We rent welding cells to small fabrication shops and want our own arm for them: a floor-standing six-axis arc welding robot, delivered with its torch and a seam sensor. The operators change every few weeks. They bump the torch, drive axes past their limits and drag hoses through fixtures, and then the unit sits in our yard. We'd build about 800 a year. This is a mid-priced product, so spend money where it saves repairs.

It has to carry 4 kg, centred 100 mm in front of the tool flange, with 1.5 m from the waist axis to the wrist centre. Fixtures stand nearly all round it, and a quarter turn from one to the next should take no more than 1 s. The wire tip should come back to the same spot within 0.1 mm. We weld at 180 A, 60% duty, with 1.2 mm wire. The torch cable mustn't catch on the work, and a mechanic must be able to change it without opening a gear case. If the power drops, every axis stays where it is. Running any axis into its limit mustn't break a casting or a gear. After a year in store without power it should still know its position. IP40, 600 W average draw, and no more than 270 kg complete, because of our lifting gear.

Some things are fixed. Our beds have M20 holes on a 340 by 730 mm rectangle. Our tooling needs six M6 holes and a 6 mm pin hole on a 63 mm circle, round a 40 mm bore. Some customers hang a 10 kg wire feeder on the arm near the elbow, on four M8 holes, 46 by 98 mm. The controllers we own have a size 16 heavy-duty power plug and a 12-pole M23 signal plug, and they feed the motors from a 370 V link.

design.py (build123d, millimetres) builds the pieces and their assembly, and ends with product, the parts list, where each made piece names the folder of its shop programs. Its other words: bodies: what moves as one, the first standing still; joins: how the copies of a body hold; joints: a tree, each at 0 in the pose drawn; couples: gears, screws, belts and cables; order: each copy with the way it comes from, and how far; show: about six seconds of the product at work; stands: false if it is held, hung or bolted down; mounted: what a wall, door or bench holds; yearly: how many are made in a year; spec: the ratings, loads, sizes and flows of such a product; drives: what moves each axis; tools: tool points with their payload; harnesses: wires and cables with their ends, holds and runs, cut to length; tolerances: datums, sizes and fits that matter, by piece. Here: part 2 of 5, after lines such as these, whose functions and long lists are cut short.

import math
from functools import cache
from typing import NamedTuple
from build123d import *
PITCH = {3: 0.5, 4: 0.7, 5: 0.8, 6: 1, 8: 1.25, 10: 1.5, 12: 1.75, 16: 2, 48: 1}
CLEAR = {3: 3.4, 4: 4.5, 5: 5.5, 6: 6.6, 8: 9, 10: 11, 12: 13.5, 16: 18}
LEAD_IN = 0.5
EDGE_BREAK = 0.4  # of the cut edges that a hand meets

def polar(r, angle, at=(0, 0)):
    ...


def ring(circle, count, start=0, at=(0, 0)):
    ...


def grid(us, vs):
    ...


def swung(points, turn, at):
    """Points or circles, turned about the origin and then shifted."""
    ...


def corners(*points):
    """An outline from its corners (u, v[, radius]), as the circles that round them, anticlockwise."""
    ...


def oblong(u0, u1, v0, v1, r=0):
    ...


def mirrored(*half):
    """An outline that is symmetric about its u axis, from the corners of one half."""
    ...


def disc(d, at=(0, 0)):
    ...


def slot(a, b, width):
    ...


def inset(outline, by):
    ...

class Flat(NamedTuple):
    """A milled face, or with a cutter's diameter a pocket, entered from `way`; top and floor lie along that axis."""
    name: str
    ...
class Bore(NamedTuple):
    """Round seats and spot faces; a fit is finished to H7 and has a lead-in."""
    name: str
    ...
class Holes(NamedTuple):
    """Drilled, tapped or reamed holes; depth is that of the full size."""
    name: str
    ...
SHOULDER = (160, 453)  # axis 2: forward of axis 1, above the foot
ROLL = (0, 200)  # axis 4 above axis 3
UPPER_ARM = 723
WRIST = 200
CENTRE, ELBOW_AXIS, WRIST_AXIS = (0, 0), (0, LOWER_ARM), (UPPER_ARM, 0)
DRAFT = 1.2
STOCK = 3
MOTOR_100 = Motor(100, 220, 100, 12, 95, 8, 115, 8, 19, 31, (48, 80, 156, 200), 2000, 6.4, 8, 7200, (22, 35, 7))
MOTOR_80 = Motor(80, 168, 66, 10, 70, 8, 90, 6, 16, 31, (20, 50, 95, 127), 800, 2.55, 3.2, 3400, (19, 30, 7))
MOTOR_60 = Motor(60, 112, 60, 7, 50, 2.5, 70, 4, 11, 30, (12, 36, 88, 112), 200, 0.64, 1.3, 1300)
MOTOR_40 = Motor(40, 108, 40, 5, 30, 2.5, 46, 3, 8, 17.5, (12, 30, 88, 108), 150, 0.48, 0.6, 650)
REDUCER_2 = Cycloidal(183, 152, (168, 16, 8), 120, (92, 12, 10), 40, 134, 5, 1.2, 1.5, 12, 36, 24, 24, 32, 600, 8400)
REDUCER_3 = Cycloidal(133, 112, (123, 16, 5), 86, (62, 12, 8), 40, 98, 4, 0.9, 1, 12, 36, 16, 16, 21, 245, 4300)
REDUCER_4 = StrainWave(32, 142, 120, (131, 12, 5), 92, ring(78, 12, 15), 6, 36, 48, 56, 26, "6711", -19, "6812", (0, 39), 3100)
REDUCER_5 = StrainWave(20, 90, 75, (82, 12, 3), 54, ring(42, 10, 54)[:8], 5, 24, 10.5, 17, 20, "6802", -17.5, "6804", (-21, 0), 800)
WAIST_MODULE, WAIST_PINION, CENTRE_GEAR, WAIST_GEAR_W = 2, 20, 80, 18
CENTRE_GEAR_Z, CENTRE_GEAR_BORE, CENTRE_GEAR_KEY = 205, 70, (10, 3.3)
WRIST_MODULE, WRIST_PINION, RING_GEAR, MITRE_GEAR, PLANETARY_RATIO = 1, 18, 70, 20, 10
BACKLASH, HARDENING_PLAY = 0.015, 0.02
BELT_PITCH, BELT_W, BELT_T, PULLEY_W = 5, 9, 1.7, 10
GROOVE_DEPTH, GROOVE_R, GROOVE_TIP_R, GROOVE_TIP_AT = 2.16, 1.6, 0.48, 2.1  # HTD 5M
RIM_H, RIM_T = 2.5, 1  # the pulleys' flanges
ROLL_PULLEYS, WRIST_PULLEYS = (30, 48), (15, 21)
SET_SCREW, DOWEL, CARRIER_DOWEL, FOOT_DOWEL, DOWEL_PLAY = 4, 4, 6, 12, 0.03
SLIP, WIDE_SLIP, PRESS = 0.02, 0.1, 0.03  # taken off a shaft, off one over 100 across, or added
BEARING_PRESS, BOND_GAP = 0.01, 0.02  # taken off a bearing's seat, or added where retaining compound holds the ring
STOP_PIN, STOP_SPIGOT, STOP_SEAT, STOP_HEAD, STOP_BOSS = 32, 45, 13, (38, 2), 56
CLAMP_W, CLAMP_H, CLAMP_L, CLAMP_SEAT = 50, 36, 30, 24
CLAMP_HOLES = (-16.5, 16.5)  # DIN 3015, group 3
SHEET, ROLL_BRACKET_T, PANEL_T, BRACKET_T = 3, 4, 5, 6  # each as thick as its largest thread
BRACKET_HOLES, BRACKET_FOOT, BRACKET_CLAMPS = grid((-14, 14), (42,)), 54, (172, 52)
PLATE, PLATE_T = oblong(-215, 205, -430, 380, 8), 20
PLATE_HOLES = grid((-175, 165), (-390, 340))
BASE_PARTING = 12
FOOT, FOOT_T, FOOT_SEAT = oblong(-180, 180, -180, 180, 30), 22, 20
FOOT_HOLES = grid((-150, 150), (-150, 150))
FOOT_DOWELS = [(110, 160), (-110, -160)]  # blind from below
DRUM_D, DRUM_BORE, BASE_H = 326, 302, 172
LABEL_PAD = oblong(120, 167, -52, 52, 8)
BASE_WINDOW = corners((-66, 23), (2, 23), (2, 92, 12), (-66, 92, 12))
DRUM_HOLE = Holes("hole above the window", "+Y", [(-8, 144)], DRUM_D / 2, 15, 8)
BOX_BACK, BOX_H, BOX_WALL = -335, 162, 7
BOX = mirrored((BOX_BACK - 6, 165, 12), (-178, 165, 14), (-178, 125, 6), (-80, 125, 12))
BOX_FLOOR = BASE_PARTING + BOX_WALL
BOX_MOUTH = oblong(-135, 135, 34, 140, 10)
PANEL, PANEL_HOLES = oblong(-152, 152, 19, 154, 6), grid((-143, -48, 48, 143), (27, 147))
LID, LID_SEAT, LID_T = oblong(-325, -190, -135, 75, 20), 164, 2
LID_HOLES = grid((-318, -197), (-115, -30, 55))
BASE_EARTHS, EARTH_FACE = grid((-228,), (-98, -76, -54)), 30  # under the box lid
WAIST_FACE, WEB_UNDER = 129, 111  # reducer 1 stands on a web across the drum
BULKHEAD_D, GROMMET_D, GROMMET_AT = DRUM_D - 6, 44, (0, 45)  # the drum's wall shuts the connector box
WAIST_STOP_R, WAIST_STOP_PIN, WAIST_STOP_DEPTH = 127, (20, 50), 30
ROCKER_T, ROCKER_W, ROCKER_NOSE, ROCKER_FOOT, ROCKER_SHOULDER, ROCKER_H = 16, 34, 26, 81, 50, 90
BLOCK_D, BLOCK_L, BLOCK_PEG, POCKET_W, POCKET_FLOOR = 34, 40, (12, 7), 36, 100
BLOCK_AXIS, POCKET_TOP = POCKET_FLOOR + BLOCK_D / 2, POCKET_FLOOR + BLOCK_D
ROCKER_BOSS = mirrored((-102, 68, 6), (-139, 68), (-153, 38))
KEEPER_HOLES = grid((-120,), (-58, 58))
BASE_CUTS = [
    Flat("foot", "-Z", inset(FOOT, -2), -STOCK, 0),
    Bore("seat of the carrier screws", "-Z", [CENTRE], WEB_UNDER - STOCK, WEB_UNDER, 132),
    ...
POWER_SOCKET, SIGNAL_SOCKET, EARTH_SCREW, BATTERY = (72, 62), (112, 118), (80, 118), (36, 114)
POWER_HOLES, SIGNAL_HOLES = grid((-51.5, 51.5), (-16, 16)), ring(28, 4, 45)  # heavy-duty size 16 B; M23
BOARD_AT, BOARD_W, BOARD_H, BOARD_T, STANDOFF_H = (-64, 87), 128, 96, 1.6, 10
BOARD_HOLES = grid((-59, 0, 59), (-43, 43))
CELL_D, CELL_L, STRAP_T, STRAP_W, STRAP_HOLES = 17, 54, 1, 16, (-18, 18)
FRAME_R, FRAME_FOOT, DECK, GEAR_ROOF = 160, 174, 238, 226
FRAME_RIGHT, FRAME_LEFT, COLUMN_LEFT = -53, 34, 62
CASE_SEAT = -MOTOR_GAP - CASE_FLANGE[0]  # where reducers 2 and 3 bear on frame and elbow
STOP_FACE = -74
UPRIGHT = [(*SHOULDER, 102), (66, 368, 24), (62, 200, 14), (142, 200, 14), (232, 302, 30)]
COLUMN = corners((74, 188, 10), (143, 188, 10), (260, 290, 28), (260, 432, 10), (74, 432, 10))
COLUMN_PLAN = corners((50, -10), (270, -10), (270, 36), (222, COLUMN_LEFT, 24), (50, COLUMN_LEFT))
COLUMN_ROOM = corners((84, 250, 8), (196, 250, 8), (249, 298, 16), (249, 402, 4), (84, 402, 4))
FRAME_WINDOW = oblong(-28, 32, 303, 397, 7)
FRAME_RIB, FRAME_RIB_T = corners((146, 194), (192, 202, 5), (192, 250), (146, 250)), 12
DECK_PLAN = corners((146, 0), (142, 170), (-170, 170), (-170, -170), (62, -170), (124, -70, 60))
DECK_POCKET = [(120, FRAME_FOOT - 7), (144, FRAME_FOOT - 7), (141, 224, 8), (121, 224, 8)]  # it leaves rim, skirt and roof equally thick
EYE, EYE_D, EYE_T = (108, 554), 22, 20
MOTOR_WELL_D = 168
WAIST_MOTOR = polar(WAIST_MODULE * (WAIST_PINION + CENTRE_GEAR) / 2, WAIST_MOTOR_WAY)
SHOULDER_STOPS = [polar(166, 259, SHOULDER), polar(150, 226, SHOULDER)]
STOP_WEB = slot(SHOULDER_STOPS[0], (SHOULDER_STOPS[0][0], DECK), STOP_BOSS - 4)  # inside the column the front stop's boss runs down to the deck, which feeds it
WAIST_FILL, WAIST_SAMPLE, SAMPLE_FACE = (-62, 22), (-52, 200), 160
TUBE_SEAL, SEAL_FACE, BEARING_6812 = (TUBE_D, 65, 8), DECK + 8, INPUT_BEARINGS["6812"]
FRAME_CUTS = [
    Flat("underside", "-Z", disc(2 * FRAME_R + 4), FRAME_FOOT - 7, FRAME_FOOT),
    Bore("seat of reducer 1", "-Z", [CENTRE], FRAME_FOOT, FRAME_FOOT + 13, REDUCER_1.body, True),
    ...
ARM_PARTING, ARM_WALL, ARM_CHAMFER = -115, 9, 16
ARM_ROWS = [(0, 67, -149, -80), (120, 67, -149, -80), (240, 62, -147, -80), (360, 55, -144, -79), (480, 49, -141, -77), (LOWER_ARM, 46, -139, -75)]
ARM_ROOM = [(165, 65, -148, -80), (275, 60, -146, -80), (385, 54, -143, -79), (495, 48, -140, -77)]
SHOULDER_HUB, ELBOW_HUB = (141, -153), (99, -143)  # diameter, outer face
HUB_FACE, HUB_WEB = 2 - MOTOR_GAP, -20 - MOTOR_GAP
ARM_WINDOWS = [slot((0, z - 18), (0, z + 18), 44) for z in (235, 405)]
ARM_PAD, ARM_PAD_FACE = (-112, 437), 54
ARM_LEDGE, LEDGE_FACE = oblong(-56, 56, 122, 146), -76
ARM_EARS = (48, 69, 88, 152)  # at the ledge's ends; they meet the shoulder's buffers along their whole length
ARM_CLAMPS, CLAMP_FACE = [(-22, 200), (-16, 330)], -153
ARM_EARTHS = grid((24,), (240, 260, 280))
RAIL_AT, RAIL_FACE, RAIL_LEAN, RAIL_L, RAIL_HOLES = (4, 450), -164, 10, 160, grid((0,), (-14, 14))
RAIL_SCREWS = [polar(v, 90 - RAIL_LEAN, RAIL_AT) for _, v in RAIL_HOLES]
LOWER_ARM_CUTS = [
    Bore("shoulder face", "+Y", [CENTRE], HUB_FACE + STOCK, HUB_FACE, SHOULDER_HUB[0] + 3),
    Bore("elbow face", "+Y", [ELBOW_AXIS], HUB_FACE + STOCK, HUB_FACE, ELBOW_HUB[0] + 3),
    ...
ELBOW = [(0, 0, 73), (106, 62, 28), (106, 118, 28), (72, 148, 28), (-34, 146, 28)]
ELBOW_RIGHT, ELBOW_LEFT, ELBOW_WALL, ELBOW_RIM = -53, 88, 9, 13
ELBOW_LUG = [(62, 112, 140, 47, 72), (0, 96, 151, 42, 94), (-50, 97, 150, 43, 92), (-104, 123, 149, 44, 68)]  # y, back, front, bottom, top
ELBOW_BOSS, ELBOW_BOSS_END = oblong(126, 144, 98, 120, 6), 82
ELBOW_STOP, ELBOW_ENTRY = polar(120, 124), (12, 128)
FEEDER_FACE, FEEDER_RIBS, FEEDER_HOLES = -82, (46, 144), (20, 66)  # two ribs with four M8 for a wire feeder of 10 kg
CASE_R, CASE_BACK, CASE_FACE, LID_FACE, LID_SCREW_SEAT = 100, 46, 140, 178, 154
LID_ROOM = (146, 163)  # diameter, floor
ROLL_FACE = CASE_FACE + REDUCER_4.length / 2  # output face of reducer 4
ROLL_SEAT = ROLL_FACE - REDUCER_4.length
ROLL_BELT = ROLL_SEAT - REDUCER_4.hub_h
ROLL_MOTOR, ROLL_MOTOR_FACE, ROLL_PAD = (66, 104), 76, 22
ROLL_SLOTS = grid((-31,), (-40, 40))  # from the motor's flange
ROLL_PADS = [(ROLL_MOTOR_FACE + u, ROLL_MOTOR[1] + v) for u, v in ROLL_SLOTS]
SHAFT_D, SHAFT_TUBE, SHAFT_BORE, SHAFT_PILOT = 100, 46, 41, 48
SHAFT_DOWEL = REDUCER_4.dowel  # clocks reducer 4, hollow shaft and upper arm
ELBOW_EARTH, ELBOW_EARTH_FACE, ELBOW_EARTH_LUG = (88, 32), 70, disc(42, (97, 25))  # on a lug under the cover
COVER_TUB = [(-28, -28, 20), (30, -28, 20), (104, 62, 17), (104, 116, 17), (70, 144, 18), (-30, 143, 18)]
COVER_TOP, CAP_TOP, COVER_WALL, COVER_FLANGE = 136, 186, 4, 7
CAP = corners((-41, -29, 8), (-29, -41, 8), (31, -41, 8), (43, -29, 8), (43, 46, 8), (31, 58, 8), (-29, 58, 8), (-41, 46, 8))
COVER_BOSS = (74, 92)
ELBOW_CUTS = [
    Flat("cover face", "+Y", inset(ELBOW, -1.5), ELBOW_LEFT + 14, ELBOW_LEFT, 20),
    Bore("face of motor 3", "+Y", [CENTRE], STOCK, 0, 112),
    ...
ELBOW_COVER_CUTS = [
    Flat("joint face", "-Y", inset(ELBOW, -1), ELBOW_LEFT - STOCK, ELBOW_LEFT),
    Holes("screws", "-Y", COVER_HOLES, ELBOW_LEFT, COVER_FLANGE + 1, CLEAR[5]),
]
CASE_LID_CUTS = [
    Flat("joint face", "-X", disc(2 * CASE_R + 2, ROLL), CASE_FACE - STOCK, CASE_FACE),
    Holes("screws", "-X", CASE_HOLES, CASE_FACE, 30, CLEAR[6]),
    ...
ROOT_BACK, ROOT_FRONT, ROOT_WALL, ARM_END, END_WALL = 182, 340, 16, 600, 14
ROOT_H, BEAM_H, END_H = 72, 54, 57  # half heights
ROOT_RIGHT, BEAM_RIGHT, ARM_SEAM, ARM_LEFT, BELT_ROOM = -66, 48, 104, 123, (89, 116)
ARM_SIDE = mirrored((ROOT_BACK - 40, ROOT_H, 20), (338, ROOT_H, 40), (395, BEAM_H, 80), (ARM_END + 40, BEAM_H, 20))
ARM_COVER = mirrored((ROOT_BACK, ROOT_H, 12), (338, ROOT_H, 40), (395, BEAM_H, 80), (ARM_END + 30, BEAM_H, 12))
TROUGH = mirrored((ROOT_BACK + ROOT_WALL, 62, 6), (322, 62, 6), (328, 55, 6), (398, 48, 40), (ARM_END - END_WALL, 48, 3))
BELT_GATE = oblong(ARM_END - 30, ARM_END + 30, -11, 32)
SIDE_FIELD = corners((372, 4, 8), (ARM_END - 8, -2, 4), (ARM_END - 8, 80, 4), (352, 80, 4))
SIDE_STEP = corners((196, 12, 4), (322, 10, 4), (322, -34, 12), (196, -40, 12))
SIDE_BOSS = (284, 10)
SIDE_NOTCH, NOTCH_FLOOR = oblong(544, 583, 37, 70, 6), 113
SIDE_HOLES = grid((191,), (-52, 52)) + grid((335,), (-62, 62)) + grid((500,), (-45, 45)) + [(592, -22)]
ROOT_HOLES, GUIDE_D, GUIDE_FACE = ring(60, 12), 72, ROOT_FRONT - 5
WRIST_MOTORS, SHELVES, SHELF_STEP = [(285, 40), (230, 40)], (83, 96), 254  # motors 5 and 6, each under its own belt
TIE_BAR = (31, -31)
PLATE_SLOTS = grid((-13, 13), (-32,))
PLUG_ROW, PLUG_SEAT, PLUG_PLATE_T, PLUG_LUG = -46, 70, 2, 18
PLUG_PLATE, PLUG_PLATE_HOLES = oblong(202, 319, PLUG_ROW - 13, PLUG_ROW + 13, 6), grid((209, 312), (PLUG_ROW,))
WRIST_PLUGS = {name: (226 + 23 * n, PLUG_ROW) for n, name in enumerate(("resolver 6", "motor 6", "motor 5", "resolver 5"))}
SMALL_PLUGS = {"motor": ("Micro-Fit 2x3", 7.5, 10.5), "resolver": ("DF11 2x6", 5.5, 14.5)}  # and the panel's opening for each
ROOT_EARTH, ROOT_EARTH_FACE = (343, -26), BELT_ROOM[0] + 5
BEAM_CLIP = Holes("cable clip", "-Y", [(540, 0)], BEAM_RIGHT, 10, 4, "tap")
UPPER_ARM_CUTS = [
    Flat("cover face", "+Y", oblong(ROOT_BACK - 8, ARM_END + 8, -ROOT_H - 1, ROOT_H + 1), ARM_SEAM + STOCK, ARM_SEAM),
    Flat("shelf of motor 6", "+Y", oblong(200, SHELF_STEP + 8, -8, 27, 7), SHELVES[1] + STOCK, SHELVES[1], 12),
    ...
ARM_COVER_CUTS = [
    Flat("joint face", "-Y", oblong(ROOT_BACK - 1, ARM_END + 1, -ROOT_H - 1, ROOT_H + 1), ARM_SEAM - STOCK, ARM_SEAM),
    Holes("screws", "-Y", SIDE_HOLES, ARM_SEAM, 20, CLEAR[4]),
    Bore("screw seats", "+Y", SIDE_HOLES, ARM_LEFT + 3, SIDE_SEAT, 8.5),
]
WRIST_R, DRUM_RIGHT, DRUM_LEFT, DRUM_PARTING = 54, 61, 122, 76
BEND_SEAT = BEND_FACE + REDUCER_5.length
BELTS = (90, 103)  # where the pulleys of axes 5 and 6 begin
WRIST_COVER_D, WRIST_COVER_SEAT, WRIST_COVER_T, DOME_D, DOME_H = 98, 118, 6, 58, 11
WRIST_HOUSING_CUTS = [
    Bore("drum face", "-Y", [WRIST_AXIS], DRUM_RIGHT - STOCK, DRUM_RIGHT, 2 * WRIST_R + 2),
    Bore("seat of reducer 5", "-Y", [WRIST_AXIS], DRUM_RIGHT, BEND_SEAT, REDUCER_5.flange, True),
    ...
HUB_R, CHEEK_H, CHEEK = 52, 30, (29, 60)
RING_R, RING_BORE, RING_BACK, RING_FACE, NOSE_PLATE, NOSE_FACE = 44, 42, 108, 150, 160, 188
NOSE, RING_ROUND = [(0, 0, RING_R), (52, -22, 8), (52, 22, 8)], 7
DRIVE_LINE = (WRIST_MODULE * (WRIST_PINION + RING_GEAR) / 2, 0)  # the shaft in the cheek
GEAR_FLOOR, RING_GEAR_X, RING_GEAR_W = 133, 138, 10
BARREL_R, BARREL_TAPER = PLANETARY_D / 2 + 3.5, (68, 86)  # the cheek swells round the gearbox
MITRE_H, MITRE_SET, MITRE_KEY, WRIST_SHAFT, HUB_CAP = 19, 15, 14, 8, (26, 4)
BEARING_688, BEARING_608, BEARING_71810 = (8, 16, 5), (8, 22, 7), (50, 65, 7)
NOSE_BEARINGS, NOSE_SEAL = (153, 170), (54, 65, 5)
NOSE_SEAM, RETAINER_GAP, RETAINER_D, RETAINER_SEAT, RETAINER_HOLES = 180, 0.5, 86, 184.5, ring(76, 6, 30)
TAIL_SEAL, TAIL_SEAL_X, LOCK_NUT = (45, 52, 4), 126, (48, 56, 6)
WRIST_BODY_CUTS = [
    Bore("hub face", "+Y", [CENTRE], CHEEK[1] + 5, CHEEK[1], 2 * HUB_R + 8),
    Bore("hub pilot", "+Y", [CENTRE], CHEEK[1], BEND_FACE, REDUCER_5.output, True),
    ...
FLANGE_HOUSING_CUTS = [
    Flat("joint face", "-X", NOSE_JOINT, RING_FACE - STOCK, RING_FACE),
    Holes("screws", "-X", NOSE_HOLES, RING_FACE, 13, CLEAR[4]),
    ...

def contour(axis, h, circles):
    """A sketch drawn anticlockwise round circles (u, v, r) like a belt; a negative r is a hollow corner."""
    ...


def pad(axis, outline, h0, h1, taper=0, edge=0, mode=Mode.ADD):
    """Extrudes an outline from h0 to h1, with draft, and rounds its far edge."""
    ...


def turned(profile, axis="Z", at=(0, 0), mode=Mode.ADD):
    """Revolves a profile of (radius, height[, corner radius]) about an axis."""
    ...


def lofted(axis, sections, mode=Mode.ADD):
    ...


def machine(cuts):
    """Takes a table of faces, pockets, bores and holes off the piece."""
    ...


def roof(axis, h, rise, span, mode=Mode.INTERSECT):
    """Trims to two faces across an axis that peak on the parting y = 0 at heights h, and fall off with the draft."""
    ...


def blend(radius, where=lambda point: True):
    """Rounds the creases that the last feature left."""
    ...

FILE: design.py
# ---------------------------------------------------------------- Castings: the skin as cast, the cored room, then the cuts


@cache
def base_skin():
    with BuildPart() as skin:
        pad("Z", disc(DRUM_D), BASE_PARTING, BASE_H + STOCK, DRAFT)
        pad("Z", LABEL_PAD, BASE_PARTING, BASE_H - 3, DRAFT, edge=3)
        blend(3, lambda p: p.Z > FOOT_T)
        pad("Z", BOX, BASE_PARTING, BOX_H, DRAFT, edge=7)
        blend(6, lambda p: p.Z > FOOT_T)
        pad("Z", LID, BOX_H - 1, LID_SEAT + STOCK, DRAFT)
        pad("Z", FOOT, BASE_PARTING, FOOT_T, DRAFT, edge=4)
        blend(5, lambda p: p.X > -165)
        pad("Z", FOOT, BASE_PARTING, -STOCK, DRAFT)
    return skin.part


@cache
def base_room():
    web = (WEB_UNDER - STOCK, WAIST_FACE - 6)
    with BuildPart() as room:
        pad("Z", inset(BOX, BOX_WALL + 2), BOX_FLOOR, BOX_H - BOX_WALL, edge=2.5)
        pad("X", disc(600), BOX_BACK - 10, BOX_BACK + 9, mode=Mode.SUBTRACT)
        pad("X", BOX_MOUTH, BOX_BACK - 8, BOX_BACK + 10)
        pad("Z", inset(LID, 14), BOX_H - 10, LID_SEAT + STOCK)
        pad("Z", disc(BULKHEAD_D), 0, BASE_H, mode=Mode.SUBTRACT)
        pad("X", disc(GROMMET_D, GROMMET_AT), -DRUM_D / 2, -140)
        r, boss = DRUM_BORE / 2, WAIST_FACE + 2 + STOCK
        turned([(0, -STOCK), (r, -STOCK), (r, web[0], 6), (22, web[0]), (22, boss), (82, boss), (84, web[1], 4), (r, web[1], 4), (r, BASE_H + STOCK), (0, BASE_H + STOCK)])
        back, front, half = -WAIST_STOP_R - POCKET_W / 2, -WAIST_STOP_R + POCKET_W / 2, ROCKER_T / 2
        pad("Z", ROCKER_BOSS, POCKET_FLOOR - 8, POCKET_TOP, mode=Mode.SUBTRACT)
        pad("Z", oblong(back - 8, front + 7, -26, 26, 3), ROCKER_FOOT - 8, POCKET_FLOOR, mode=Mode.SUBTRACT)
        pad("Z", oblong(back, front, -half - BLOCK_L, half + BLOCK_L, 1), POCKET_FLOOR, POCKET_TOP)
        pad("X", corners((-half, ROCKER_FOOT), (half, ROCKER_FOOT), (2 * half, POCKET_FLOOR), (-2 * half, POCKET_FLOOR)), back, front)
        pad("Z", slot(BASE_EARTHS[0], BASE_EARTHS[-1], 15), BOX_FLOOR, EARTH_FACE + 2, mode=Mode.SUBTRACT)
        pad("Y", BASE_WINDOW, 120, 170)
    return room.part


def make_base():
    with BuildPart() as base:
        add(base_skin())
        add(base_room(), mode=Mode.SUBTRACT)
        machine([*BASE_CUTS, DRUM_HOLE])
    return base.part


@cache
def frame_skin():
    with BuildPart() as deck:
        turned([(0, FRAME_FOOT), (FRAME_R - 1, FRAME_FOOT), (FRAME_R - 3, DECK + 6, 9), (0, DECK + 6)])
        pad("Z", DECK_PLAN, FRAME_FOOT, DECK + 10, mode=Mode.INTERSECT)
        turned([(0, FRAME_FOOT - 7), (FRAME_R, FRAME_FOOT - 7), (FRAME_R, FRAME_FOOT + 18, 5), (0, FRAME_FOOT + 40)])
        roof("Z", (FRAME_FOOT - 6, DECK + 5), DRAFT, 170)
    with BuildPart() as column:
        pad("Y", COLUMN, 0, COLUMN_LEFT + 1, DRAFT)
        pad("Z", COLUMN_PLAN, FRAME_FOOT, SHOULDER[1], mode=Mode.INTERSECT)
    with BuildPart() as skin:
        pad("Y", UPRIGHT, 0, FRAME_LEFT, DRAFT, edge=6)
        pad("Y", UPRIGHT, 0, FRAME_RIGHT, DRAFT, edge=5)
        add([deck.part, column.part])
        turned([(0, DECK), (42, DECK), (40, SEAL_FACE + 5, 3), (0, SEAL_FACE + 7)])
        pad("Y", [(*EYE, 23), (104, 500, 20), (180, 528, 20)], 0, EYE_T, DRAFT, edge=4)
        blend(2.4, lambda p: p.Y > 1)
        pad("Y", disc(EYE_D, EYE), EYE_T, 0, 3, mode=Mode.SUBTRACT)
        pad("Y", disc(MOTOR_WELL_D, SHOULDER), COLUMN_LEFT + 2, STOCK, 2, edge=4, mode=Mode.SUBTRACT)
        pad("Y", disc(188, SHOULDER), FRAME_RIGHT, CASE_SEAT - STOCK, 3)
        pad("Y", FRAME_RIB, 0, -FRAME_RIB_T, 3)
        for stop in SHOULDER_STOPS:
            pad("Y", disc(STOP_BOSS, stop), 0, STOP_FACE - STOCK, DRAFT)
        pad("Y", disc(32, WAIST_SAMPLE), 130, SAMPLE_FACE + STOCK, 3)
    return skin.part


@cache
def frame_rooms():
    with BuildPart() as waist:
        turned(DECK_POCKET)
        pad("Z", corners((-160, 160), (-72, 160), (-72, 0), (-4, 0), (-4, -160), (-160, -160)), 0, DECK, mode=Mode.INTERSECT)
        turned([(0, FRAME_FOOT - 7), (87, FRAME_FOOT - 7), (87, GEAR_ROOF, 3), (28, GEAR_ROOF), (28, SEAL_FACE + 8), (0, SEAL_FACE + 8)])
        # The floor of the pinion's well slopes up over the reducer's screws, so that their holes stay blind
        turned([(0, 196), (14, 196, 4), (26, 206, 4), (26, GEAR_ROOF - 2), (31, GEAR_ROOF), (31, DECK + 6), (0, DECK + 6)], at=WAIST_MOTOR)
    with BuildPart() as column:
        pad("Y", COLUMN_ROOM, FRAME_RIGHT + 11, 34, edge=3)
        pad("Y", corners((86, 252, 8), (190, 252, 8), (216, 276, 8), (216, 400, 8), (86, 400, 8)), 30, COLUMN_LEFT - 11, edge=6)
        pad("Y", disc(196, SHOULDER), -60, 70, mode=Mode.SUBTRACT)
        pad("Y", STOP_WEB, -60, -4, edge=10, mode=Mode.SUBTRACT)
        pad("X", FRAME_WINDOW, 244, 266)
    return waist.part, column.part, gear_room(REDUCER_2, MOTOR_100, SHOULDER)


def gear_room(reducer, motor, at):
    """The cored room between a reducer and its motor."""
    wide, narrow = reducer.body / 2 - STOCK, motor.spigot / 2 - STOCK
    with BuildPart() as room:
        turned([(0, CASE_SEAT - STOCK), (wide, CASE_SEAT - STOCK), (wide, -26, 3), (narrow, -26), (narrow, STOCK), (0, STOCK)], "Y", at)
    return room.part


def make_turning_frame():
    with BuildPart() as frame:
        add(frame_skin())
        add(frame_rooms(), mode=Mode.SUBTRACT)
        machine(FRAME_CUTS)
    return frame.part


def arm_section(half, outer, inner, wall=0):
    """Eight sides, drafted both ways from the parting."""
    w, y0, y1, c = half - wall, outer + wall, inner - wall, ARM_CHAMFER - wall / 2
    side = [(w - 1 - c, y0, 8), (w - 1, y0 + c, 8), (w, ARM_PARTING), (w - 1, y1 - c, 8), (w - 1 - c, y1, 8)]
    return corners(*side, *((-x, *rest) for x, *rest in side[::-1]))


@cache
def lower_arm_skin():
    dish = HUB_FACE - 3
    pad_boss = oblong(36, ARM_PAD_FACE + STOCK, ARM_PAD[1] - 30, ARM_PAD[1] + 30, 3)
    with BuildPart() as skin:
        lofted("Z", [(z, arm_section(*row)) for z, *row in ARM_ROWS])
        turned([(0, dish), (112, dish, 12), (140, -76), (140, -60), (0, -60)], "Y", mode=Mode.SUBTRACT)
        turned([(0, dish), (68, dish, 8), (84, -70), (0, -70)], "Y", ELBOW_AXIS, mode=Mode.SUBTRACT)
        for at, (d, outer), pocket in ((CENTRE, SHOULDER_HUB, 118), (ELBOW_AXIS, ELBOW_HUB, 82)):
            pad("Y", disc(d, at), ARM_PARTING, outer, 2, edge=5)
            blend(4, lambda p: p.Y < ARM_PARTING - 1)
            pad("Y", disc(d, at), ARM_PARTING, HUB_FACE + STOCK, 2)
            pad("Y", disc(pocket, at), outer - 1, HUB_WEB - STOCK, 3, mode=Mode.SUBTRACT)
            blend(1.5)
        for x, z in ARM_CLAMPS:
            pad("Y", oblong(x - 28, x + 28, z - 17, z + 17, 8), -136, CLAMP_FACE - STOCK, 3)
            blend(4)
        for side in (-1, 1):
            pad("Y", oblong(side * ARM_EARS[0], side * ARM_EARS[1], *ARM_EARS[2:], 5), ARM_PARTING, LEDGE_FACE, DRAFT, edge=2)
        pad("Y", ARM_LEDGE, ARM_PARTING, LEDGE_FACE, 3, edge=3)
        pad("Y", slot(*ARM_EARTHS[::2], 15), -142, CLAMP_FACE - 2, 3)
        pad("Y", slot(*RAIL_SCREWS, 27), -136, RAIL_FACE - STOCK, 3)
        blend(6)
        pad("Y", pad_boss, ARM_PARTING, ARM_PAD[0] - 28, DRAFT)
        pad("Y", pad_boss, ARM_PARTING, ARM_PAD[0] + 29, DRAFT)
    return skin.part


@cache
def lower_arm_room():
    with BuildPart() as room:
        lofted("Z", [(z, arm_section(*row, ARM_WALL)) for z, *row in ARM_ROOM])
        for window in ARM_WINDOWS:
            pad("Y", window, -100, -74)
    return room.part


def make_lower_arm():
    with BuildPart() as arm:
        add(lower_arm_skin())
        add(lower_arm_room(), mode=Mode.SUBTRACT)
        machine(LOWER_ARM_CUTS)
    return arm.part


@cache
def elbow_skin():
    with BuildPart() as case:
        turned([(0, CASE_BACK - 5), (48, CASE_BACK - 5, 10), (52, 80, 10), (CASE_R - 1, 100, 14), (CASE_R, CASE_FACE + 6), (0, CASE_FACE + 6)], "X", ROLL)
        roof("X", (CASE_BACK - 4, CASE_FACE + 5), DRAFT, 110)
    with BuildPart() as skin:
        pad("Y", ELBOW, 0, ELBOW_LEFT + STOCK, DRAFT)
        pad("Y", ELBOW, 0, ELBOW_RIGHT, DRAFT, edge=3)
        add(case.part)
        loft([contour("Y", y, oblong(*sides, 9)) for y, *sides in ELBOW_LUG], ruled=True)
        pad("Y", ELBOW_BOSS, 0, ELBOW_BOSS_END, DRAFT, edge=3)
        pad("Y", disc(136), ELBOW_RIGHT, CASE_SEAT - STOCK, 3)
        pad("Y", disc(76, ELBOW_ENTRY), ELBOW_RIGHT, CASE_SEAT - STOCK, 3)
        pad("Y", disc(STOP_BOSS, ELBOW_STOP), 0, STOP_FACE - STOCK, DRAFT)
        for z in FEEDER_RIBS:
            pad("Y", oblong(FEEDER_FACE - STOCK, -50, z - 11, z + 11, 2), 0, 80, DRAFT)
    return skin.part


@cache
def elbow_room():
    with BuildPart() as room:
        pad("Y", inset(ELBOW, ELBOW_WALL + 1), ELBOW_LEFT - 16, ELBOW_RIGHT + ELBOW_WALL, edge=5)
        pad("Y", inset(ELBOW, ELBOW_RIM), ELBOW_LEFT - 17, ELBOW_LEFT + STOCK)
        pad("Y", disc(140), ELBOW_RIGHT, STOCK, mode=Mode.SUBTRACT)
        pad("Y", disc(STOP_BOSS - 4, ELBOW_STOP), ELBOW_RIGHT, -4, edge=10, mode=Mode.SUBTRACT)
        pad("X", disc(156, ROLL), ROLL_SEAT - 12, CASE_FACE, mode=Mode.SUBTRACT)
        for at in ROLL_PADS:
            pad("Y", disc(22, at), ELBOW_RIGHT, ROLL_PAD + STOCK, DRAFT, mode=Mode.SUBTRACT)
        pad("Y", ELBOW_EARTH_LUG, ELBOW_EARTH_FACE - 8, ELBOW_EARTH_FACE + 1.8, mode=Mode.SUBTRACT)
        add(gear_room(REDUCER_3, MOTOR_80, CENTRE))
        seat = REDUCER_4.flange / 2 - STOCK
        turned([(0, CASE_BACK - 5), (21, CASE_BACK - 5), (21, CASE_BACK + 9), (43, CASE_BACK + 9, 5), (44, ROLL_SEAT - 17), (47, ROLL_SEAT - 14), (47, ROLL_SEAT + STOCK),
                (seat, ROLL_SEAT + STOCK), (seat, CASE_FACE + 6), (0, CASE_FACE + 6)], "X", ROLL)
        pad("X", [(*ROLL, 42), (*ROLL_MOTOR, 29)], ROLL_BELT - 3, ROLL_BELT + 14)  # belt way
        pad("Z", oblong(CASE_BACK + 9, ROLL_BELT + 5, -32, 32, 8), 140, 180)  # cable way, open to the belt way
        pad("Y", disc(40, ELBOW_ENTRY), CASE_SEAT - STOCK, -40)
    return room.part


def make_elbow_housing():
    with BuildPart() as housing:
        add(elbow_skin())
        add(elbow_room(), mode=Mode.SUBTRACT)
        machine(ELBOW_CUTS)
    return housing.part


@cache
def elbow_cover_skin():
    rim = inset(ELBOW, 1.8)
    with BuildPart() as skin:
        pad("Y", rim, ELBOW_LEFT - STOCK, ELBOW_LEFT + COVER_FLANGE, DRAFT)
        pad("Y", COVER_TUB, ELBOW_LEFT, COVER_TOP, 2, edge=11)
        pad("Y", CAP, COVER_TOP - 16, CAP_TOP, 2, edge=6)
        pad("Y", disc(34, COVER_BOSS), COVER_TOP, COVER_TOP + 5, 15, edge=2)
    return skin.part


@cache
def elbow_cover_room():
    with BuildPart() as room:
        pad("Y", inset(COVER_TUB, COVER_WALL), ELBOW_LEFT - STOCK, COVER_TOP - COVER_WALL, 2, edge=7)
        pad("Y", inset(CAP, COVER_WALL), COVER_TOP - 16, CAP_TOP - COVER_WALL, 2, edge=3)
        pad("Y", disc(26, COVER_BOSS), COVER_TOP - COVER_WALL, COVER_TOP + 1, 15, edge=2)
    return room.part


def make_elbow_cover():
    with BuildPart() as cover:
        add(elbow_cover_skin())
        add(elbow_cover_room(), mode=Mode.SUBTRACT)
        machine(ELBOW_COVER_CUTS)
    return cover.part


@cache
def case_lid_skin():
    back, front = CASE_FACE - STOCK, LID_FACE + STOCK
    with BuildPart() as skin:
        turned([(0, back), (CASE_R, back), (CASE_R - 1, 160, 6), (80, 172, 6), (76, front), (56, front), (55, LID_ROOM[1]), (0, LID_ROOM[1])], "X", ROLL)
    return skin.part


@cache
def case_lid_room():
    with BuildPart() as room:
        pad("X", disc(LID_ROOM[0], ROLL), CASE_FACE - STOCK, LID_ROOM[1], 2, edge=6)
    return room.part


def make_gear_case_lid():
    with BuildPart() as lid:
        add(case_lid_skin())
        add(case_lid_room(), mode=Mode.SUBTRACT)
        machine(CASE_LID_CUTS)
    return lid.part


@cache
def upper_arm_skin():
    fall = (ARM_SEAM - ROOT_RIGHT) * math.tan(math.radians(DRAFT))
    end = oblong(ARM_END - 20, ARM_END + 30, -END_H, END_H, 10)
    with BuildPart() as root:
        pad("X", mirrored((ARM_SEAM, ROOT_H - 0.5), (ROOT_RIGHT, ROOT_H - 0.5 - fall, 50)), ROOT_BACK - 10, ROOT_FRONT)
        draft(root.faces().sort_by(Axis.X)[-1], Plane((0, ARM_SEAM, 0), z_dir=(0, -1, 0)), DRAFT)
        fillet([edge for edge in root.faces().sort_by(Axis.X)[-1].edges() if edge.center().Y < ARM_SEAM - 1], 18)
    with BuildPart() as skin:
        pad("Y", ARM_SIDE, ARM_SEAM, BEAM_RIGHT, DRAFT, edge=15)
        add(root.part)
        blend(8, lambda p: p.X > ROOT_FRONT - 20 and p.Y < ARM_SEAM - 1)
        pad("Y", end, ARM_SEAM, BEAM_RIGHT - 2, DRAFT, edge=7)
        pad("Y", inset(ARM_SIDE, 0), ARM_SEAM, ARM_SEAM + STOCK, DRAFT)
        pad("Y", end, ARM_SEAM, ARM_SEAM + STOCK, DRAFT)
        ends = corners((ROOT_BACK - 6, ARM_SEAM), (ROOT_BACK - 2, -80), (ARM_END, -80), (ARM_END + 4, ARM_SEAM), (ARM_END + 3, 130), (ROOT_BACK - 5, 130))
        pad("Z", ends, -90, 90, mode=Mode.INTERSECT)
    return skin.part


def trough(y0, y1, taper=0, edge=0):
    """The belts' room, half in the upper arm and half in its cover."""
    with BuildPart() as room:
        pad("Y", TROUGH, y0, y1, taper, edge)
        pad("Y", BELT_GATE, y0, y1, taper)
        for x, z in SIDE_HOLES[4:6]:
            pad("Y", slot((x, z), (x, 1.3 * z), 14), y1, y0, taper, mode=Mode.SUBTRACT)
    return room.part


@cache
def upper_arm_room():
    back = ROOT_BACK + ROOT_WALL
    with BuildPart() as room:
        pad("X", mirrored((ARM_SEAM + STOCK, 64), (ROOT_RIGHT + 6, 63.5, 40)), back, ROOT_FRONT - 17)
        fillet([edge for face in room.faces().filter_by(Axis.X) for edge in face.edges() if edge.center().Y < ARM_SEAM], 3)
        add(trough(ARM_SEAM + STOCK, BELT_ROOM[0]))
        pad("Y", oblong(SHELF_STEP - 6, ROOT_FRONT, -1, 17), SHELVES[0] - 12, SHELVES[0] + STOCK, mode=Mode.SUBTRACT)
        pad("Y", oblong(back - 1, SHELF_STEP, -1, 17), SHELVES[1] - 12, SHELVES[1] + STOCK, mode=Mode.SUBTRACT)
        pad("X", disc(10, TIE_BAR), back - 1, ROOT_FRONT, mode=Mode.SUBTRACT)
        for wall in (back, ROOT_FRONT - 17):
            pad("Y", oblong(wall - PLUG_LUG, wall + PLUG_LUG, -ROOT_H, PLUG_ROW + 8, 5), PLUG_SEAT - 10, PLUG_SEAT + STOCK, mode=Mode.SUBTRACT)
        pad("Y", disc(15, ROOT_EARTH), BELT_ROOM[0], ROOT_EARTH_FACE + 2, mode=Mode.SUBTRACT)
        pad("X", oblong(BEAM_RIGHT + 7, BELT_ROOM[0] - 6, -46, 46, 9), ROOT_FRONT - 6, ARM_END - 22, edge=6)  # the closed box of the beam
        for x in (385, 525):
            pad("Y", disc(40, (x, 0)), BELT_ROOM[0] - 8, BELT_ROOM[0] + 1)
        pad("X", disc(GUIDE_D), ROOT_FRONT - 20, ROOT_FRONT)
        pad("X", disc(GUIDE_D + 14), GUIDE_FACE, ROOT_FRONT)
        pad("X", disc(SHAFT_PILOT - 2 * STOCK), ROOT_BACK - 6, back + 1)
    return room.part


def make_upper_arm():
    with BuildPart() as arm:
        add(upper_arm_skin())
        add(upper_arm_room(), mode=Mode.SUBTRACT)
        machine([*UPPER_ARM_CUTS, BEAM_CLIP])
    return arm.part

@cache
def arm_cover_skin():
    with BuildPart() as skin:
        pad("Y", ARM_COVER, ARM_SEAM - STOCK, ARM_LEFT, 2, edge=9)
        pad("Y", oblong(0, ARM_END - 0.5, -90, 90), ARM_SEAM - STOCK, ARM_LEFT + 1, DRAFT, mode=Mode.INTERSECT)
        pad("Y", SIDE_FIELD, ARM_LEFT + 1, ARM_LEFT - 3, 30, mode=Mode.SUBTRACT)
        pad("Y", SIDE_NOTCH, ARM_LEFT + 1, NOTCH_FLOOR, 15, mode=Mode.SUBTRACT)
        pad("Y", SIDE_STEP, ARM_LEFT, ARM_LEFT + 2.5, 30)
        pad("Y", disc(42, SIDE_BOSS), ARM_LEFT, ARM_LEFT + 6, 20, edge=2)
    return skin.part


def arm_cover_room():
    with BuildPart() as room:
        add(trough(ARM_SEAM - STOCK, BELT_ROOM[1], 2, 2))
        pad("Y", inset(SIDE_NOTCH, -2), BELT_ROOM[1], NOTCH_FLOOR - 4, mode=Mode.SUBTRACT)
        pad("Y", disc(37, WRIST_MOTORS[1]), BELT_ROOM[1], BELT_ROOM[1] + 3, 2, edge=1.5)  # over the pulley of motor 6
    return room.part


def make_arm_cover():
    with BuildPart() as cover:
        add(arm_cover_skin())
        add(arm_cover_room(), mode=Mode.SUBTRACT)
        machine(ARM_COVER_CUTS)
    return cover.part


@cache
def wrist_housing_skin():
    neck = [(*WRIST_AXIS, WRIST_R), (ARM_END + 10, BEAM_H - 7, 8), (ARM_END + 10, 7 - BEAM_H, 8)]
    flange = oblong(ARM_END - 30, ARM_END + END_WALL + 3, -END_H, END_H, 6)
    with BuildPart() as skin:
        pad("Y", neck, DRUM_PARTING, DRUM_LEFT, DRAFT, edge=3)
        pad("Y", neck, DRUM_PARTING, DRUM_RIGHT + 1, DRAFT, edge=1.5)
        pad("Y", disc(2 * WRIST_R - 5, WRIST_AXIS), DRUM_RIGHT + 1, DRUM_RIGHT - STOCK, 3)
        pad("Y", flange, DRUM_PARTING, ARM_LEFT, DRAFT, edge=4)
        pad("Y", flange, DRUM_PARTING, BEAM_RIGHT - 2, DRAFT, edge=4)
        pad("Z", corners((ARM_END - 4, DRUM_PARTING), (ARM_END - 3, 36), (800, 36), (800, 124), (ARM_END - 3, 124)), -70, 70, mode=Mode.INTERSECT)
    return skin.part


@cache
def wrist_housing_room():
    seat, web = REDUCER_5.flange / 2 - STOCK, (BEND_SEAT - STOCK, BELT_ROOM[0])
    with BuildPart() as room:
        turned([(0, DRUM_RIGHT - STOCK), (seat, DRUM_RIGHT - STOCK), (seat, web[0]), (21, web[0]), (21, web[1]), (35, web[1]), (35, DRUM_LEFT), (0, DRUM_LEFT)], "Y", WRIST_AXIS)
        pad("Y", corners((ARM_END - 5, -11), (UPPER_ARM, -20.5), (UPPER_ARM, 20.5), (ARM_END - 5, 32)), *BELT_ROOM)
        pad("X", oblong(DRUM_RIGHT + 8, BELT_ROOM[1], -31, 31, 6), ARM_END - 5, UPPER_ARM - 54, edge=5)
    return room.part


def make_wrist_housing():
    with BuildPart() as housing:
        add(wrist_housing_skin())
        add(wrist_housing_room(), mode=Mode.SUBTRACT)
        machine(WRIST_HOUSING_CUTS)
    return housing.part


@cache
def wrist_body_skin():
    right, left = CHEEK
    with BuildPart() as ring_end:
        pad("X", [(0, 0, RING_R), (44, -22, 8), (44, 22, 8)], RING_BACK, RING_FACE + 6)
        turned([(0, RING_BACK), (26, RING_BACK + 3, 20), (64, RING_BACK + 25), (64, RING_FACE + 6), (0, RING_FACE + 6)], "X", mode=Mode.INTERSECT)
        blend(RING_ROUND, lambda p: p.X < RING_FACE)
    with BuildPart() as skin:
        side = [(right + 0.7, CHEEK_H, 8), (left - 0.7, CHEEK_H, 8)]
        pad("X", corners((right, 0), *side, (left, 0), *((y, -z, r) for y, z, r in side[::-1])), 0, RING_FACE + 6)
        turned([(0, right - 4), (HUB_R, right + 1, 9), (HUB_R, left + 5), (0, left + 5)], "Y")
        pad("X", corners((left + 3.2, 0), (left + 1.8, 60), (-60, 60), (-60, -60), (left + 1.8, -60)), -60, 200, mode=Mode.INTERSECT)
        add(ring_end.part)
        blend(10, lambda p: p.Y < right + 1)
        turned([(0, BARREL_TAPER[0]), (13, BARREL_TAPER[0]), (BARREL_R, BARREL_TAPER[1], 10), (BARREL_R, RING_FACE + 6), (0, RING_FACE + 6)], "X", DRIVE_LINE)
        pad("Y", corners((-60, -60), (RING_FACE + 2.5, -60), (RING_FACE + 4, 0), (RING_FACE + 2.5, 60), (-60, 60)), -60, 80, mode=Mode.INTERSECT)
    return skin.part


def make_wrist_body():
    with BuildPart() as body:
        add(wrist_body_skin())
        machine(WRIST_BODY_CUTS)
    return body.part


@cache
def flange_housing_skin():
    with BuildPart() as skin:
        pad("X", NOSE, RING_FACE - STOCK, NOSE_PLATE + 1.5, DRAFT)
        pad("X", disc(2 * BARREL_R, DRIVE_LINE), RING_FACE - STOCK, NOSE_PLATE + 1.5, DRAFT)
        pad("X", disc(2 * RING_R - 1), NOSE_PLATE, NOSE_SEAM + STOCK, DRAFT)
        pad("X", disc(59), NOSE_SEAM + STOCK, RING_FACE - STOCK, 2, mode=Mode.SUBTRACT)
    return skin.part


def make_flange_housing():
    with BuildPart() as housing:
        add(flange_housing_skin())
        machine(FLANGE_HOUSING_CUTS)
    return housing.part


# ---------------------------------------------------------------- Sheet and plate


def shifted(points, at):
    return [(u + at[0], v + at[1], *rest) for u, v, *rest in points]


def blank(outline, thickness, openings=(), holes=(), broken=None):
    """A flat piece on z = 0, with the openings that are cut and the holes that are drilled after. broken: the side whose cut edges are chamfered."""
    with BuildPart() as flat:
        pad("Z", outline, 0, thickness)
        for opening in openings:
            pad("Z", opening, 0, thickness, mode=Mode.SUBTRACT)
        if broken:
            chamfer(flat.faces().sort_by(Axis.Z)[-1 if broken == "+Z" else 0].edges(), EDGE_BREAK)
        machine(holes)
    return flat.part


def tapped(points, d, thickness=SHEET):
    return Holes("screws", "+Z", points, thickness, thickness + 2 * PITCH[d], d, "tap")


PLATE_DRILLING = [tapped(FOOT_HOLES, 16, PLATE_T), Holes("dowels", "+Z", FOOT_DOWELS, PLATE_T, PLATE_T + 2, FOOT_DOWEL, "ream")]
PLATE_OPENINGS = [disc(22, at) for at in PLATE_HOLES]
LID_OPENINGS = [disc(CLEAR[5], at) for at in LID_HOLES]
PANEL_OPENINGS = [shifted(oblong(-43, 43, -17.5, 17.5, 2), POWER_SOCKET), disc(20.2, SIGNAL_SOCKET), *(disc(CLEAR[5], at) for at in PANEL_HOLES)]
STRAP_SCREWS, CELL_STOPS = shifted(grid((0,), STRAP_HOLES), BATTERY), ring(CELL_L + 5.6, 2, 0, BATTERY)
PANEL_DRILLING = [
    tapped(shifted(SIGNAL_HOLES, SIGNAL_SOCKET) + STRAP_SCREWS + CELL_STOPS + shifted(BOARD_HOLES, BOARD_AT), 3, PANEL_T),
    tapped(shifted(POWER_HOLES, POWER_SOCKET), 4, PANEL_T),
    tapped([EARTH_SCREW], 5, PANEL_T),
]
MOTOR_PLATE = oblong(-23, 23, -41, 20.5, 3)
MOTOR_PLATE_OPENINGS = [disc(MOTOR_40.spigot + 0.2), *(slot((u - 2, v), (u + 2, v), CLEAR[5]) for u, v in PLATE_SLOTS)]
MOTOR_PLATE_DRILLING = [tapped(MOTOR_40.holes(), MOTOR_40.screw)]
PLUG_PLATE_OPENINGS = [*(shifted(oblong(-w / 2, w / 2, -h / 2, h / 2, 0.5), at) for name, at in WRIST_PLUGS.items() for _, w, h in [SMALL_PLUGS[name.split()[0]]]),
                       *(disc(CLEAR[5], at) for at in PLUG_PLATE_HOLES)]
RAIL = mirrored((-26, 17, 8), (RAIL_L - 34, 17, 10), (RAIL_L - 16, 26, 5), (RAIL_L + 16, 26, 5))
RAIL_OPENINGS, RAIL_DRILLING = [disc(CLEAR[6], at[::-1]) for at in RAIL_HOLES], [tapped(grid((RAIL_L,), CLAMP_HOLES), 6, BRACKET_T)]
ROCKER = mirrored((0, ROCKER_W / 2, 2), (ROCKER_SHOULDER, ROCKER_W / 2, 1), (ROCKER_SHOULDER, ROCKER_NOSE / 2, 2), (ROCKER_H, ROCKER_NOSE / 2, 3))
ROCKER_OPENINGS = [disc(BLOCK_PEG[0], (BLOCK_AXIS - ROCKER_FOOT, 0))]
KEEPER = mirrored((-103, 66, 4), (-130, 66, 4), (-142, 32, 2), (-113, 32, 2))
KEEPER_OPENINGS = [disc(CLEAR[6], at) for at in KEEPER_HOLES]


def make_mounting_plate():
    return blank(PLATE, PLATE_T, PLATE_OPENINGS, PLATE_DRILLING, broken="+Z")


def make_box_lid():
    return blank(LID, LID_T, LID_OPENINGS)


def make_connector_panel():
    return blank(PANEL, PANEL_T, PANEL_OPENINGS, PANEL_DRILLING, broken="-Z")


def make_motor_plate():
    return blank(MOTOR_PLATE, SHEET, MOTOR_PLATE_OPENINGS, MOTOR_PLATE_DRILLING)


def make_plug_plate():
    return blank(PLUG_PLATE, PLUG_PLATE_T, PLUG_PLATE_OPENINGS)


def make_cable_rail():
    return blank(RAIL, BRACKET_T, RAIL_OPENINGS, RAIL_DRILLING)


def make_stop_rocker():
    return blank(ROCKER, ROCKER_T, ROCKER_OPENINGS)


def make_rocker_keeper():
    return blank(KEEPER, SHEET, KEEPER_OPENINGS)


def make_measuring_board():
    return blank(oblong(-BOARD_W / 2, BOARD_W / 2, -BOARD_H / 2, BOARD_H / 2), BOARD_T, [disc(3.2, at) for at in BOARD_HOLES])


class Angle(NamedTuple):
    """A bent bracket: the foot lies on z = 0 and runs toward +y; the upright stands behind y = 0."""
    t: float
    width: float
    foot: float
    height: float
    in_foot: list
    in_upright: list
    screws: list
    thread: int
    corner: float = 0  # radius at the upright's top


WAIST_BRACKET, CABLE_BRACKET = (Angle(BRACKET_T, CLAMP_W, BRACKET_FOOT, z + 16, [disc(CLEAR[6], at) for at in BRACKET_HOLES], [], grid(CLAMP_HOLES, (z,)), 6) for z in BRACKET_CLAMPS)
ROLL_MOTOR_AT = (0, ROLL_MOTOR[0] - ROLL_PAD)
MOTOR_BRACKET = Angle(ROLL_BRACKET_T, 97, 41, ROLL_MOTOR_AT[1] + 31, [slot((v - 2, -u), (v + 2, -u), CLEAR[5]) for u, v in ROLL_SLOTS],
                      [disc(MOTOR_60.spigot + 0.2, ROLL_MOTOR_AT)], MOTOR_60.holes(ROLL_MOTOR_AT), MOTOR_60.screw, 20)


def angle_bracket(a):
    with BuildPart() as bracket:
        pad("X", corners((a.foot, 0), (a.foot, a.t), (0, a.t, a.t), (0, a.height), (-a.t, a.height), (-a.t, 0, 2 * a.t)), -a.width / 2, a.width / 2)
        pad("Y", corners((-a.width / 2, 0), (a.width / 2, 0), (a.width / 2, a.height, a.corner), (-a.width / 2, a.height, a.corner)), -a.t, a.foot, mode=Mode.INTERSECT)
        for opening in a.in_foot:
            pad("Z", opening, 0, a.t, mode=Mode.SUBTRACT)
        for opening in a.in_upright + [disc(a.thread, at) for at in a.screws]:
            pad("Y", opening, -a.t, 0, mode=Mode.SUBTRACT)
    return bracket.part


def make_waist_bracket():
    return angle_bracket(WAIST_BRACKET)


def make_cable_bracket():
    return angle_bracket(CABLE_BRACKET)


def make_motor_bracket():
    return angle_bracket(MOTOR_BRACKET)


STRAP_END = STRAP_HOLES[1] + 6


def make_battery_strap():
    r, t = CELL_D / 2 + 0.5, STRAP_T
    half = [(r, CELL_D, t), (r, 0, 2 * t), (STRAP_END, 0), (STRAP_END, t), (r + t, t, t), (r + t, CELL_D + t, 2 * t)]
    with BuildPart() as strap:
        pad("X", corners(*half, *((-y, *rest) for y, *rest in half[::-1])), -STRAP_W / 2, STRAP_W / 2)
        machine([Holes("screws", "+Z", grid((0,), STRAP_HOLES), t, t, CLEAR[3])])
    return strap.part


# ---------------------------------------------------------------- Gears, pulleys and shafts


def thinning(module):
    return BACKLASH * module + HARDENING_PLAY


def teeth(module, count, h, addendum=1, size=1):
    """The outline of an involute gear at height h, with a tooth on +x."""
    pitch, pressure = module * count / 2, math.radians(20)
    base, tip, root = pitch * math.cos(pressure), pitch + addendum * module, pitch - 1.25 * module
    start = max(base, root)

    def half_angle(r):
        a = math.acos(min(base / r, 1))
        return math.degrees((math.pi / 2 - thinning(module) / module) / count + math.tan(pressure) - pressure - math.tan(a) + a)

    radii = [start + (tip - start) * k for k in (0, 0.4, 1)]
    lines = []
    for k in range(count):
        at = lambda r, side, tooth=k: (*polar(r * size, 360 * tooth / count + side * half_angle(r)), h)
        for side in (-1, 1):
            lines.append(Edge.make_three_point_arc(*(at(r, side) for r in radii)))
            if root < start:
                lines.append(Edge.make_line(at(root, side), at(start, side)))
        lines += [Edge.make_line(at(tip, -1), at(tip, 1)), Edge.make_line(at(root, 1), at(root, -1, k + 1))]
    return Face(Wire(lines))


def key_size(d):
    """Width of the parallel key for a shaft, and depth of the hub's keyway, DIN 6885; hollow shafts take a smaller key."""
    return {8: (2, 1), 11: (4, 1.8), 16: (5, 2.3), 17: (3, 1.4), 19: (6, 2.8), 50: (4, 2.2), 56: (4, 1.8), CENTRE_GEAR_BORE: CENTRE_GEAR_KEY}[d]


def key_top(d):
    return d / 2 + key_size(d)[1] - 0.2


def keyseat(d, z, length):
    """The seat of a square key whose middle is at z."""
    w = key_size(d)[0]
    return Flat("keyseat", "+X", slot((0, z - (length - w) / 2), (0, z + (length - w) / 2), w), d / 2 + 1, key_top(d) - w, 0.75 * w)


def keyway(d, z0, z1):
    w, depth = key_size(d)
    pad("Z", oblong(0, d / 2 + depth, -w / 2, w / 2), z0, z1, mode=Mode.SUBTRACT)


def key(d, z0, z1):
    w = key_size(d)[0]
    pad("X", slot((0, z0 + w / 2), (0, z1 - w / 2), w - SLIP), d / 2 - 1, key_top(d))


class Gear(NamedTuple):
    """A keyed spur gear: teeth from z = 0 to width, then a hub up to length."""
    module: float
    teeth: int
    width: float
    bore: float
    hub: float
    length: float

    def blank(self):
        r, tip, c = self.bore / 2, self.module * (self.teeth + 2) / 2, LEAD_IN
        return [(r + c, 0), (tip, 0), (tip, self.width), (self.hub / 2, self.width), (self.hub / 2, self.length), (r + c, self.length), (r, self.length - c), (r, c)]


GEARS = {
    "Waist pinion": Gear(WAIST_MODULE, WAIST_PINION, WAIST_GEAR_W, MOTOR_80.shaft, 26, 22),
    "Centre gear": Gear(WAIST_MODULE, CENTRE_GEAR, WAIST_GEAR_W - 2, CENTRE_GEAR_BORE, 92, 22),
    "Wrist pinion": Gear(WRIST_MODULE, WRIST_PINION, RING_GEAR_W + 2, WRIST_SHAFT, 13, 15),
    "Ring gear": Gear(WRIST_MODULE, RING_GEAR, RING_GEAR_W, BEARING_71810[0], 57, NOSE_BEARINGS[0] - RING_GEAR_X),
}


def spur_gear(g):
    with BuildPart() as gear:
        extrude(teeth(g.module, g.teeth, 0), g.length, dir=(0, 0, 1))
        turned([(r + (r > g.hub / 2), z) for r, z in g.blank()], mode=Mode.INTERSECT)
        keyway(g.bore, 0, g.length)
    return gear.part


def make_waist_pinion():
    return spur_gear(GEARS["Waist pinion"])


def make_centre_gear():
    return spur_gear(GEARS["Centre gear"])


def make_wrist_pinion():
    return spur_gear(GEARS["Wrist pinion"])


def make_ring_gear():
    return spur_gear(GEARS["Ring gear"])


def pulley_r(count):
    """Outside radius for a belt of HTD 5M."""
    return count * BELT_PITCH / math.tau - 0.57


class Pulley(NamedTuple):
    """A keyed pulley: teeth from z = 0, then a flange and a hub."""
    teeth: int
    bore: float
    hub: float
    hub_h: float
    clamped: bool = False  # by a screw in the shaft's end; the others have a set screw over the key
    way: str = "-Z"  # the side where the grooves are open
    top: float = 0

    def length(self):
        return PULLEY_W + RIM_T + self.hub_h

    def blank(self):
        r, bore, back = pulley_r(self.teeth), self.bore / 2, PULLEY_W + RIM_T
        hub = [(self.hub / 2, back), (self.hub / 2, self.length())] if self.hub_h else []
        return [(bore + 0.3, 0), (r, 0), (r, PULLEY_W), (r + RIM_H, PULLEY_W), (r + RIM_H, back), *hub, (bore, self.length()), (bore, 0.3)]

    def groove(self):
        """The groove on +x: a round root, flared flanks and rounded tips."""
        r = pulley_r(self.teeth)
        root, tip = r - GROOVE_DEPTH + GROOVE_R, r - GROOVE_TIP_R
        half = math.degrees(math.acos((root ** 2 + tip ** 2 - GROOVE_TIP_AT ** 2) / (2 * root * tip)))
        flank = swung([(r + 0.4, 1.5, 0), (tip, 0, -GROOVE_TIP_R)], half, CENTRE)
        return [*flank, (root, 0, GROOVE_R), *((u, -v, size) for u, v, size in flank[::-1]), (r + 5, 0, 0)]

    def set_screws(self):
        z, r = (self.length() - self.hub_h / 2, self.hub / 2) if self.hub_h > SET_SCREW else (PULLEY_W / 2, pulley_r(self.teeth))
        return [] if self.clamped else [Holes("set screw", "+X", [(0, z)], r, r - self.bore / 2 + 2.2, SET_SCREW, "tap")]


# The short belt of axis 4 runs between the opposed flanges of its two pulleys; on the long wrist belts a disc is each pulley's second flange
PULLEYS = {
    "Roll motor pulley": Pulley(ROLL_PULLEYS[0], MOTOR_60.shaft, 26, 10),
    "Roll pulley": Pulley(ROLL_PULLEYS[1], REDUCER_4.hub, 0, 0),
    "Wrist motor pulley": Pulley(WRIST_PULLEYS[0], MOTOR_40.shaft, 17, 3.5, True),
    "Bend pulley": Pulley(WRIST_PULLEYS[1], REDUCER_5.hub, 0, 0),
    "Cross shaft pulley": Pulley(WRIST_PULLEYS[1], WRIST_SHAFT, 12, 2.5),  # its short hub keeps the 688 in the wrist cover
}
PULLEY_DISCS = {  # outline, thickness, openings
    "Motor pulley disc": (disc(28), RIM_T, [disc(3.2)]),
    "Bend pulley disc": (disc(37), RIM_T, [[(0, 0, REDUCER_5.hub / 2 + 0.1), (REDUCER_5.hub / 2, 0, 2.5)]]),
    "Cross pulley disc": (disc(37), RIM_T, [disc(WRIST_SHAFT + 0.2)]),
}


def pulley(p):
    with BuildPart() as groove:
        pad("Z", p.groove(), 0, PULLEY_W)
    with BuildPart() as wheel:
        turned(p.blank())
        with PolarLocations(0, p.teeth):
            add(groove.part, mode=Mode.SUBTRACT)
        keyway(p.bore, 0, p.length())
        machine(p.set_screws())
    return wheel.part


def make_motor_pulley_disc():
    return blank(*PULLEY_DISCS["Motor pulley disc"])


def make_bend_pulley_disc():
    return blank(*PULLEY_DISCS["Bend pulley disc"])


def make_cross_pulley_disc():
    return blank(*PULLEY_DISCS["Cross pulley disc"])


def make_roll_motor_pulley():
    return pulley(PULLEYS["Roll motor pulley"])


def make_roll_pulley():
    return pulley(PULLEYS["Roll pulley"])


def make_wrist_motor_pulley():
    return pulley(PULLEYS["Wrist motor pulley"])


def make_bend_pulley():
    return pulley(PULLEYS["Bend pulley"])


def make_cross_shaft_pulley():
    return pulley(PULLEYS["Cross shaft pulley"])


CROSS_START = DRIVE_LINE[0] + 8
CROSS_COLLAR = (DRIVE_LINE[0] + MITRE_H + BEARING_688[2] - CROSS_START, BELTS[1] - CROSS_START)
CROSS_L = WRIST_COVER_SEAT + BEARING_688[2] - CROSS_START
CROSS_R = (WRIST_SHAFT - SLIP) / 2
CROSS_PROFILE = [(0, 0), (CROSS_R - LEAD_IN, 0), (CROSS_R, LEAD_IN), (CROSS_R, CROSS_COLLAR[0]), (5, CROSS_COLLAR[0]), (5, CROSS_COLLAR[1]),
                 (CROSS_R, CROSS_COLLAR[1]), (CROSS_R, CROSS_L - LEAD_IN), (CROSS_R - LEAD_IN, CROSS_L), (0, CROSS_L)]
CROSS_KEYS, CROSS_KEY_L = (DRIVE_LINE[0] + MITRE_KEY - CROSS_START, CROSS_COLLAR[1] + RIM_T + PULLEY_W / 2), 8
CROSS_CUTS = [keyseat(WRIST_SHAFT, z, CROSS_KEY_L) for z in CROSS_KEYS]


def lathe_piece(profile, cuts=()):
    with BuildPart() as piece:
        turned(profile)
        machine(cuts)
    return piece.part


def make_cross_shaft():
    return lathe_piece(CROSS_PROFILE, CROSS_CUTS)


SHAFT_T = ROOT_BACK - ROLL_FACE
SHAFT_TAIL, PILOT_R = ROLL_BELT - 4 - ROLL_FACE, (SHAFT_PILOT - SLIP) / 2
SHAFT_PROFILE = [(SHAFT_BORE / 2 + 1, SHAFT_TAIL), (SHAFT_TUBE / 2, SHAFT_TAIL), (SHAFT_TUBE / 2, -6), (PILOT_R, -5), (PILOT_R, 0), (SHAFT_D / 2, 0),
                 (SHAFT_D / 2, SHAFT_T - 2), (SHAFT_D / 2 - 1, SHAFT_T), (PILOT_R, SHAFT_T), (PILOT_R, SHAFT_T + 3.5), (PILOT_R - LEAD_IN, SHAFT_T + 4),
                 (SHAFT_BORE / 2 + 1, SHAFT_T + 4), (SHAFT_BORE / 2, SHAFT_T + 3), (SHAFT_BORE / 2, SHAFT_TAIL + 1)]
SHAFT_CUTS = [
    Holes("reducer screws", "+Z", REDUCER_4.output_holes, SHAFT_T, SHAFT_T + 1, CLEAR[6]),
    Bore("counterbores", "+Z", REDUCER_4.output_holes, SHAFT_T, SHAFT_T - 9, 11),
    Holes("upper arm screws", "+Z", ROOT_HOLES, SHAFT_T, 11, 6, "tap"),
    Holes("clocking hole", "+Z", [SHAFT_DOWEL], SHAFT_T, 6, DOWEL + 0.2),  # the pilots locate, and the dowels only clock
    Holes("reducer dowel", "-Z", [SHAFT_DOWEL], 0, 6, DOWEL, "ream"),
]


def make_hollow_shaft():
    return lathe_piece(SHAFT_PROFILE, SHAFT_CUTS)


NUT_FACE, FLANGE_TAIL, FLANGE_SHOULDER = RING_GEAR_X - WRIST, TAIL_SEAL_X - 1 - WRIST, NOSE_BEARINGS[1] + BEARING_71810[2] - WRIST
JOURNAL_R, NUT_R, TAIL_R, THREAD_START = (BEARING_71810[0] + BEARING_PRESS) / 2, LOCK_NUT[0] / 2, TAIL_SEAL[0] / 2, NUT_FACE - LOCK_NUT[2] - 1
FLANGE_KEY, FLANGE_KEY_L = NUT_FACE + 7, 8
